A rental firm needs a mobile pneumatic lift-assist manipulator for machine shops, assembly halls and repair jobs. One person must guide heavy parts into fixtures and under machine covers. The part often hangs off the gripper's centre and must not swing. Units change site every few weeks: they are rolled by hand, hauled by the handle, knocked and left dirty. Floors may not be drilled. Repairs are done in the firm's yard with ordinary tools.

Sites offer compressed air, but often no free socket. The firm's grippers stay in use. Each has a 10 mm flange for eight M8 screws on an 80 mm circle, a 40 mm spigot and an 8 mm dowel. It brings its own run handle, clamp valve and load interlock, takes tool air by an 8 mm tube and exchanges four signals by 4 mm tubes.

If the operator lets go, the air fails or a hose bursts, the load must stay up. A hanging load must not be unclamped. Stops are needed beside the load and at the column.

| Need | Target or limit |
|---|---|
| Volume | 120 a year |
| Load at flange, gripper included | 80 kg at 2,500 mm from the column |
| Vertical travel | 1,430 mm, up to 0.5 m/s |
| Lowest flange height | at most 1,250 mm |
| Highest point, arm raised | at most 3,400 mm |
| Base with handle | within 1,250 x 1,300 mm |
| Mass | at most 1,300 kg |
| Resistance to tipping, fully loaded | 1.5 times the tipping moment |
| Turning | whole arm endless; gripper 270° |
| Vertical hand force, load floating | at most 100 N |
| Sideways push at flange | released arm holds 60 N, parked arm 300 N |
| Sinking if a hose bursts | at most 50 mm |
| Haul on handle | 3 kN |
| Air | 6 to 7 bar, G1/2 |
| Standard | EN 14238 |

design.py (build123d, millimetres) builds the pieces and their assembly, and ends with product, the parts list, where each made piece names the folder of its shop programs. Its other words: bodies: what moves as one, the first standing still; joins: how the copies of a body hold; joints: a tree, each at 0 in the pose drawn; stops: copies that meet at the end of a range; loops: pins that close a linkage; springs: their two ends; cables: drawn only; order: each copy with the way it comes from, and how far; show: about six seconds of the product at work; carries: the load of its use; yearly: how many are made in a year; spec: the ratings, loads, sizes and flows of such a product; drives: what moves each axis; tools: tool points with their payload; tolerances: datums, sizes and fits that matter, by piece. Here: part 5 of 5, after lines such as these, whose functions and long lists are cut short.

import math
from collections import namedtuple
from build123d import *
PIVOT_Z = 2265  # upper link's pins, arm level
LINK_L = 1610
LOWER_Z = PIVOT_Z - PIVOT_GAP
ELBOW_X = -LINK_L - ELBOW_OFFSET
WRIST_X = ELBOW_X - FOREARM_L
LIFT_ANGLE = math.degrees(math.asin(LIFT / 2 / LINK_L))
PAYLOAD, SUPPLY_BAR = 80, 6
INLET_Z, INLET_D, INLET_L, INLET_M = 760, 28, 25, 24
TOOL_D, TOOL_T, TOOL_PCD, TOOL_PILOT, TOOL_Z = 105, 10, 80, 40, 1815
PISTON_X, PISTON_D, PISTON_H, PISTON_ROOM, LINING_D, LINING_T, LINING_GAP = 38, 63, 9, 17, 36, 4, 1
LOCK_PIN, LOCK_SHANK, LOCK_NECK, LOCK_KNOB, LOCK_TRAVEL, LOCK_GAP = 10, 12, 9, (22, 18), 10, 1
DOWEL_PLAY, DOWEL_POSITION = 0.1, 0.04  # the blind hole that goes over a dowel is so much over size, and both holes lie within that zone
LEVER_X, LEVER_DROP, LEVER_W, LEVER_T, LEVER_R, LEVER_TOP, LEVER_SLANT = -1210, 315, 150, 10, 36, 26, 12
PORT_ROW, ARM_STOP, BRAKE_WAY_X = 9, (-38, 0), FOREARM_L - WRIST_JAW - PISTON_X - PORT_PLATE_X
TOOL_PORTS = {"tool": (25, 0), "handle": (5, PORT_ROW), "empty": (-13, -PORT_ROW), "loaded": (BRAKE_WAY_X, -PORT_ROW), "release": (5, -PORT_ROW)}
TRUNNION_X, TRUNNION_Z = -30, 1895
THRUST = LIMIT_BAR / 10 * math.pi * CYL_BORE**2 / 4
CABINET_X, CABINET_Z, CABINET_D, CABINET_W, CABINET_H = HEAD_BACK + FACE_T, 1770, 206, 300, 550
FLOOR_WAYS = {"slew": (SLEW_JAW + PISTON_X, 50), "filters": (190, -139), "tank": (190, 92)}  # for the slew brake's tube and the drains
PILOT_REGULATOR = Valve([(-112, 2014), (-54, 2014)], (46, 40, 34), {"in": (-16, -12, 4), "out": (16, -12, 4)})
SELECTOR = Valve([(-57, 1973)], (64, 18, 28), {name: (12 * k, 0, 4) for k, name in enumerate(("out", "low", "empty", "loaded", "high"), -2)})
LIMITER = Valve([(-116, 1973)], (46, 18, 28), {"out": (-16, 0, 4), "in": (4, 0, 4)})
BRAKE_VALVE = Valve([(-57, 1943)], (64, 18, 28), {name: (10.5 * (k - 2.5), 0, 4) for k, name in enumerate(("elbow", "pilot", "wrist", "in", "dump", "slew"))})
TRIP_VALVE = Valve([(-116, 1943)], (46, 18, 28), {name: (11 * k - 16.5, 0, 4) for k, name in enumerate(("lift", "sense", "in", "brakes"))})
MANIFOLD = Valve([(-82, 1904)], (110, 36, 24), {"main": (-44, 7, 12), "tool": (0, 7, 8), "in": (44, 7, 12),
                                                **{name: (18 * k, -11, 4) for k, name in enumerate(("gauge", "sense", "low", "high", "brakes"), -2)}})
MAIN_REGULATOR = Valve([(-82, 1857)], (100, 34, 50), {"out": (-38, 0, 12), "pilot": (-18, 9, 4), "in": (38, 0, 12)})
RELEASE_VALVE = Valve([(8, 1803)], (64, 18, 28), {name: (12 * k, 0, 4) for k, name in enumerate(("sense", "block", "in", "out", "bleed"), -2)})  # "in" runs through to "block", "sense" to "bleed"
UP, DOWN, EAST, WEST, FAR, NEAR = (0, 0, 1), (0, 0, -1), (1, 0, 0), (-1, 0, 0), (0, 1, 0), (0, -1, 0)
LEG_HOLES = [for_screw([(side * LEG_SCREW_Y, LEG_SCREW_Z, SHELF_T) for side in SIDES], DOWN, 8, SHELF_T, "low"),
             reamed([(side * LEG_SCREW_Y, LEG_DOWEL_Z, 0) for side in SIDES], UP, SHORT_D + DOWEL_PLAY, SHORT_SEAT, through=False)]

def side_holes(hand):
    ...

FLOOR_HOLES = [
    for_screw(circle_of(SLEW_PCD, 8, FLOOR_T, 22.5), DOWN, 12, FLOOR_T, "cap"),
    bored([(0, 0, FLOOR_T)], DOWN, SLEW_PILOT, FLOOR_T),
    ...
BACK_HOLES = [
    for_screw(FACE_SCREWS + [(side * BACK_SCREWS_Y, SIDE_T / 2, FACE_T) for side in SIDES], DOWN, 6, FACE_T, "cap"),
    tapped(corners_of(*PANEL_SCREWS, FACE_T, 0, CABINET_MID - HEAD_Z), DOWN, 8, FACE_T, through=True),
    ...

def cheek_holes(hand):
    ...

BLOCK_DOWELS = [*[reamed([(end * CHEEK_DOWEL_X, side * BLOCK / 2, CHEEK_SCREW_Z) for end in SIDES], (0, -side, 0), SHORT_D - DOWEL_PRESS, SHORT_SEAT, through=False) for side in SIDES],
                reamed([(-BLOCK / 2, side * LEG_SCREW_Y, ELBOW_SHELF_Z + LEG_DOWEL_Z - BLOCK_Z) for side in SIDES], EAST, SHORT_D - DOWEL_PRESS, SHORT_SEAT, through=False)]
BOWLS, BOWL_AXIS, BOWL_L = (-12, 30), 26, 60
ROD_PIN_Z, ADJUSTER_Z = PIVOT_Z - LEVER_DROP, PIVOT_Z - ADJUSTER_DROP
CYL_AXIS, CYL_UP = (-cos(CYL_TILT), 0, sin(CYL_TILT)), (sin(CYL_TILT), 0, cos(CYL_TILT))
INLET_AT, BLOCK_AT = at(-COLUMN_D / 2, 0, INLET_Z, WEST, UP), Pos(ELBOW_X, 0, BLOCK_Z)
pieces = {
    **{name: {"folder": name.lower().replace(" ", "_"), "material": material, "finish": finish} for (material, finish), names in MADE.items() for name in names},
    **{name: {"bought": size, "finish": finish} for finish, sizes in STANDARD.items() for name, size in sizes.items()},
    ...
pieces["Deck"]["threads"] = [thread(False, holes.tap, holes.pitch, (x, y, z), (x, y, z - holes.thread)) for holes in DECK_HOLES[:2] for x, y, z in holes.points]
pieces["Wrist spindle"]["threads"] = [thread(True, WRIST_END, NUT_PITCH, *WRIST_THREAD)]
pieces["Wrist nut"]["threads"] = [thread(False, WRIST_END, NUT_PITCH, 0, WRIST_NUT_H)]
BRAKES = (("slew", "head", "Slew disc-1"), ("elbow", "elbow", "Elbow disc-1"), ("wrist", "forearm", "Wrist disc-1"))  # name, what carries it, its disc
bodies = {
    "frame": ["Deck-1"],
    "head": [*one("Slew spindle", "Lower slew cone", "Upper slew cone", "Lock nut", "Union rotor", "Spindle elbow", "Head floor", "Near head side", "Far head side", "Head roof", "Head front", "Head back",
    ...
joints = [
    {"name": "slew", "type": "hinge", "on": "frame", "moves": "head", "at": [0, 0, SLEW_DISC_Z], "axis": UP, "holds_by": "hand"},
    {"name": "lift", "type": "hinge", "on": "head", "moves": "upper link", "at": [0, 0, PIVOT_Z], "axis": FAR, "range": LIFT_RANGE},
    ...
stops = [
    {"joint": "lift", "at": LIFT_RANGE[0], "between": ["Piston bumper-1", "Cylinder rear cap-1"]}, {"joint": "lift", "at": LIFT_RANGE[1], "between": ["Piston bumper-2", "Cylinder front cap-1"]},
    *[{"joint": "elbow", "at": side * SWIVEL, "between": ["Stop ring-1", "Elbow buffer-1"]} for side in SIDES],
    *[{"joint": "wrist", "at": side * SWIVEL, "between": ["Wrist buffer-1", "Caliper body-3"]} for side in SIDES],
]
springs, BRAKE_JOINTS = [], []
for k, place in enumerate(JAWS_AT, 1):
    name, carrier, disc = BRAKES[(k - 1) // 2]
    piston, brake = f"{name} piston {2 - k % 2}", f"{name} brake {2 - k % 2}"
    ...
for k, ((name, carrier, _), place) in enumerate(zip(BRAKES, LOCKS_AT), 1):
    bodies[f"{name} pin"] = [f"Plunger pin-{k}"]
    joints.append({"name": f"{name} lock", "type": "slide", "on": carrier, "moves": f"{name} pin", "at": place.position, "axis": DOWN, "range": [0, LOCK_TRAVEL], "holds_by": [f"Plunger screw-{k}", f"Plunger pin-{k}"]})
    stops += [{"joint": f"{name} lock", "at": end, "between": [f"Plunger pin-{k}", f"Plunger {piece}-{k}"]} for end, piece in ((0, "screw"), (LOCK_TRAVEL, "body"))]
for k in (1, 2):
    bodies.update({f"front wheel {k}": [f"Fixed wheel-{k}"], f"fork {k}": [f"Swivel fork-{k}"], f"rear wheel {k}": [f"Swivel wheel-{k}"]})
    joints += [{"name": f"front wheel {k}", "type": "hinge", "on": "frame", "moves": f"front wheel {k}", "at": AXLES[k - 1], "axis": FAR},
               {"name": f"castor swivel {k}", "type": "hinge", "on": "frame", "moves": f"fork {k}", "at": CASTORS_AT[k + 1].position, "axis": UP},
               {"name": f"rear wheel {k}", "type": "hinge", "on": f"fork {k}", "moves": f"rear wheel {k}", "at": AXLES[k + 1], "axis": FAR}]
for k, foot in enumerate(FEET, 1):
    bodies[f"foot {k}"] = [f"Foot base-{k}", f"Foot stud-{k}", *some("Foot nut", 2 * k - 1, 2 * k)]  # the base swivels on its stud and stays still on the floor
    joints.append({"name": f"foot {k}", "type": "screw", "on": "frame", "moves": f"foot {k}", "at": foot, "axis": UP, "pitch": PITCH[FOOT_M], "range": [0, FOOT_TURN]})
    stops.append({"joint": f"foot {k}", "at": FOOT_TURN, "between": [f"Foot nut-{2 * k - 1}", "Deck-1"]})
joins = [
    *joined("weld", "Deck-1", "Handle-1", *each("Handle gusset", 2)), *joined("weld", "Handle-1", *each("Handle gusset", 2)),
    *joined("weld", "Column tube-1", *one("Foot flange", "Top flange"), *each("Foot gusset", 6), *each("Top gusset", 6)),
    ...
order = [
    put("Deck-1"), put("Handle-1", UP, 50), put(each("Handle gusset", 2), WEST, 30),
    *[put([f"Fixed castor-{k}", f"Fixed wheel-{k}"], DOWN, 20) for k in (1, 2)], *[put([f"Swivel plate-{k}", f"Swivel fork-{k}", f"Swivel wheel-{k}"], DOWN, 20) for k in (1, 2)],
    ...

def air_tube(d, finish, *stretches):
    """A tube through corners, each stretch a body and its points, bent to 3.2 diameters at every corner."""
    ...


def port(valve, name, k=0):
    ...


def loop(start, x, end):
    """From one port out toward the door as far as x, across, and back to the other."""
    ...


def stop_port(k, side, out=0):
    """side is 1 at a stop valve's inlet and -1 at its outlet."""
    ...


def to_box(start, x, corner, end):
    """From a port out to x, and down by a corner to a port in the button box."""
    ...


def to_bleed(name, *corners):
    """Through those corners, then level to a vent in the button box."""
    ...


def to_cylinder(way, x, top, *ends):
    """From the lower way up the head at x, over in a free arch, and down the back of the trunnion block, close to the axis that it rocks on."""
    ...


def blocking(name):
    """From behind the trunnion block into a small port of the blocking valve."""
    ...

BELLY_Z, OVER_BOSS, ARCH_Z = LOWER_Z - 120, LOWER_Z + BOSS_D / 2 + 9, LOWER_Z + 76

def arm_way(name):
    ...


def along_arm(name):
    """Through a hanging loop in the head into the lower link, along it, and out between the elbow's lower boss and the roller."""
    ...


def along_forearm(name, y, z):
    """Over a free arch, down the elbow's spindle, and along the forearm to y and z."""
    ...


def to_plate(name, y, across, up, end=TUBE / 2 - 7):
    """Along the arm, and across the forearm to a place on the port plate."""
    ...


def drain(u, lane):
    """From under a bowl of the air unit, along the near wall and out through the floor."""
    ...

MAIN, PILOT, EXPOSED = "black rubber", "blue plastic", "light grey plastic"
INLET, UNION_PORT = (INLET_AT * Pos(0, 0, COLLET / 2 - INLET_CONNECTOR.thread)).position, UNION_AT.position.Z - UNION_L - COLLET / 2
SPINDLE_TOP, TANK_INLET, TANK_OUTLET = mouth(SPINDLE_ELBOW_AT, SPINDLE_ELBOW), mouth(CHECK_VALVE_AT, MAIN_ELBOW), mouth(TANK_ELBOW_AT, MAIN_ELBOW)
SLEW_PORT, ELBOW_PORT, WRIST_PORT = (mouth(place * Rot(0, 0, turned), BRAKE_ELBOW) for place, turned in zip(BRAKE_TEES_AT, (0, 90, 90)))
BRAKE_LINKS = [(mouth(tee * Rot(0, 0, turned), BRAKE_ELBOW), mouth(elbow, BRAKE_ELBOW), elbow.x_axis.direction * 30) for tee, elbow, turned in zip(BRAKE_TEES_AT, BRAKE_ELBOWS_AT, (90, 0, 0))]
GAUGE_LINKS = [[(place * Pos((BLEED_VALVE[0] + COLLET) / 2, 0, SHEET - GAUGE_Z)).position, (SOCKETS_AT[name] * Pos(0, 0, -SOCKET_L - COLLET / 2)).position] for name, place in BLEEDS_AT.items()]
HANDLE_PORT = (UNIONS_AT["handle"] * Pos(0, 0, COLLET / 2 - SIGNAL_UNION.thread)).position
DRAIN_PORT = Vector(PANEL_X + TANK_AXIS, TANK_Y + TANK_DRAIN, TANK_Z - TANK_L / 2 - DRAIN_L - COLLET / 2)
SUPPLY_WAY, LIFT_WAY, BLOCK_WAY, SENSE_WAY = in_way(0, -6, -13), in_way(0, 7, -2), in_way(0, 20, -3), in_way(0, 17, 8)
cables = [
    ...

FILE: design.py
    *[air_tube(4, PILOT, ("head", *loop(start, x, end))) for start, x, end in (
        (port(MANIFOLD, "low"), 238, port(PILOT_REGULATOR, "in", 0)), (port(MANIFOLD, "high"), 185, port(PILOT_REGULATOR, "in", 1)),
        (port(PILOT_REGULATOR, "out", 0), 185, port(SELECTOR, "low")), (port(PILOT_REGULATOR, "out", 1), 230, port(SELECTOR, "high")),
        (port(SELECTOR, "out"), 200, port(LIMITER, "in")), (port(LIMITER, "out"), 200, port(MAIN_REGULATOR, "pilot")), (port(MANIFOLD, "brakes"), 280, port(BRAKE_VALVE, "in")),
        (port(MANIFOLD, "sense"), 170, port(TRIP_VALVE, "sense")), (port(TRIP_VALVE, "brakes"), 230, port(BRAKE_VALVE, "pilot")), (port(TRIP_VALVE, "lift"), 250, port(RELEASE_VALVE, "in")))],
    *[air_tube(4, PILOT, ("head", *to_bleed(name, start, (x, *start[1:]), (x, y, z))))
      for name, start, x, y, z in (("reservoir", port(MANIFOLD, "gauge"), 205, -78, 1786), ("brakes", port(BRAKE_VALVE, "dump"), 288, 0, 1786))],
    air_tube(4, PILOT, ("head", *to_bleed("cylinder", port(RELEASE_VALVE, "bleed")))),
    *[air_tube(4, PILOT, ("head", *link)) for link in GAUGE_LINKS],
    air_tube(4, PILOT, ("forearm", HANDLE_PORT, (HANDLE_PORT.X, stop_port(1, 1).Y, HANDLE_PORT.Z), stop_port(1, 1))),
    air_tube(4, PILOT, ("head", *to_box(arm_way("handle"), 295, stop_port(0, 1, 20), stop_port(0, 1))[:0:-1]), *along_arm("handle"),
             *along_forearm("handle", stop_port(1, -1).Y, PORT_ROW), ("forearm", stop_port(1, -1))),
    air_tube(4, PILOT, ("head", *to_box(port(TRIP_VALVE, "in"), 260, stop_port(0, -1, 20), stop_port(0, -1)))),
    air_tube(4, PILOT, ("head", *loop(port(RELEASE_VALVE, "block"), 185, BLOCK_WAY)[:-1]), *to_cylinder(BLOCK_WAY, 44, 1912, *blocking("pilot"))),
    air_tube(4, PILOT, ("head", *loop(port(RELEASE_VALVE, "sense"), 170, SENSE_WAY)[:-1]), *to_cylinder(SENSE_WAY, 64, 1950, *blocking("sense"))),
    *[air_tube(4, PILOT, ("head", *loop(start, x, arm_way(name))[:-1]), *to_plate(name, y, *TOOL_PORTS[name]))
      for name, start, x, y in (("empty", port(SELECTOR, "empty"), 188, -4), ("release", port(RELEASE_VALVE, "out"), 280, -9), ("loaded", port(SELECTOR, "loaded"), 220, -14))],
    air_tube(4, EXPOSED, ("head", port(BRAKE_VALVE, "slew"), (168, *port(BRAKE_VALVE, "slew")[1:]), (168, -22, 1920), (160, -26, 1788), (SLEW_PORT.X, SLEW_PORT.Y, 1788), SLEW_PORT)),
    air_tube(4, EXPOSED, ("head", *loop(port(BRAKE_VALVE, "elbow"), 200, arm_way("elbow"))[:-1]), *along_arm("elbow"),
             ("elbow", (ELBOW_X + 50, 22, ARCH_Z), (ELBOW_X + 10, 32, ARCH_Z), (ELBOW_X - 10, 36, OVER_BOSS), (ELBOW_X - 54, 44, OVER_BOSS),
              (ELBOW_X - 54, 44, 2105), (ELBOW_PORT.X, ELBOW_PORT.Y, 2105), ELBOW_PORT)),
    air_tube(4, EXPOSED, ("head", *loop(port(BRAKE_VALVE, "wrist"), 295, arm_way("wrist"))[:-1]), *to_plate("wrist", -4, BRAKE_WAY_X, PORT_ROW, WRIST_PORT.Y), ("forearm", WRIST_PORT)),
    *[air_tube(4, EXPOSED, (carrier, start, start + back, end + back, end)) for (_, carrier, _), (start, end, back) in zip(BRAKES, BRAKE_LINKS)],  # round the disc's rim
    *[air_tube(4, EXPOSED, ("head", *drain(u, lane))) for u, lane in zip(BOWLS, (-2.1, 2.1))],
    air_tube(4, EXPOSED, ("head", DRAIN_PORT, DRAIN_PORT - Vector(0, 0, 14), (*FLOOR_WAYS["tank"], CABINET_Z + 12), (*FLOOR_WAYS["tank"], CABINET_Z - 2))),
]


def dowel_seats(*sets):
    return {"features": [{"at": Vector(point) + Vector(holes.along) * holes.depth / 2, "d": holes.d, "size": "H7", "position": DOWEL_POSITION} for holes in sets for point in holes.points]}


# Dowel holes that are open from one side are reamed through both pieces, screwed together, which then stay a marked set; those that are blind in both are held to a close position.
tolerances = {
    "Head floor": dowel_seats(*FLOOR_HOLES[4:6]), "Near head side": dowel_seats(side_holes(-1)[6]), "Far head side": dowel_seats(side_holes(1)[6]),
    "Elbow block": dowel_seats(*BLOCK_DOWELS), "Near cheek": dowel_seats(cheek_holes(-1)[3]), "Far cheek": dowel_seats(cheek_holes(1)[3]),
    "Head back": dowel_seats(BACK_HOLES[3]), "Shelf leg": dowel_seats(LEG_HOLES[1]),
    "together": [["Slew hub", "Slew disc"], ["Elbow spindle", "Elbow disc"], ["Elbow spindle", "Stop ring"], ["Elbow disc", "Stop ring"], ["Elbow block", "Elbow stop"]],
}
LEVER_ARM = (Vector(-TRUNNION_X, 0, PIVOT_Z - TRUNNION_Z).cross(Vector(CYL_AXIS))).length
LIFT_TORQUE = round(THRUST * LEVER_ARM / 1000)
product = {
    "name": "Mobile pneumatic lift-assist manipulator",
    "yearly": 120,
    "pieces": pieces,
    "bodies": bodies,
    "joins": joins,
    "joints": joints,
    "stops": stops,
    "loops": [{"between": ["lower link", "elbow"], "at": [-LINK_L, 0, LOWER_Z], "axis": FAR},
              {"between": ["rod", "upper link"], "at": [LEVER_X, 0, ROD_PIN_Z], "axis": FAR}],  # a ball, which works as a pin in this plane
    "springs": springs,
    "cables": cables,
    # The cylinder only floats arm and load, and the hand sets the speed; the limiter caps its force, and the blocking valve holds it in place of a brake
    "drives": [{"joint": "lift", "by": ["Cylinder barrel-1", "Piston rod-1"], "rated": LIFT_TORQUE, "peak": LIFT_TORQUE, "speed": 18, "brake": False}],
    "tools": [{"on": "Tool plate-1", "at": [WRIST_X, 0, TOOL_Z], "payload_kg": PAYLOAD}],
    "carries": [{"on": ["Tool plate-1"], "newtons": round(PAYLOAD * 9.81)}],
    "order": order,
    "tolerances": tolerances,
    "show": [
        {"move": {"lift": -24, "elbow": 50, "wrist": -60}, "seconds": 1.5},
        {"move": {"lift": 22, "elbow": 95, "slew": 30}, "seconds": 1.5},
        {"move": {"slew": 100, "elbow": -60, "wrist": 100, "lift": -15}, "seconds": 2},
        {"move": {"slew": 0, "elbow": 0, "wrist": 0, "lift": 0}, "seconds": 2},
        {"move": {**dict.fromkeys(BRAKE_JOINTS, LINING_GAP), "slew lock": LOCK_TRAVEL, "elbow lock": LOCK_TRAVEL}, "seconds": 0.4},
    ],
    "spec": {
        "grams": 1_000_000,
        "mates": [["Inlet connector-1", "G1/2"], ["Tool plate-1", f"PCD {TOOL_PCD}"]],
        "work": [{"drive": "lift", "by": "fluid", "out": "lift", "travel": round(2 * LIFT_ANGLE), "newtons": round(PAYLOAD * 9.81 * LINK_L), "rated": round(THRUST * LEVER_ARM)}],
        "flows": [{"of": "air", "bar": SUPPLY_BAR, "in": INLET_AT.position + Vector(2 - INLET_L, 0, 0), "out": INLET, "bore": 5},
                  {"of": "air", "bar": SUPPLY_BAR, "in": [0, 0, UNION_PORT], "out": SPINDLE_TOP, "bore": 5}],
    },
}
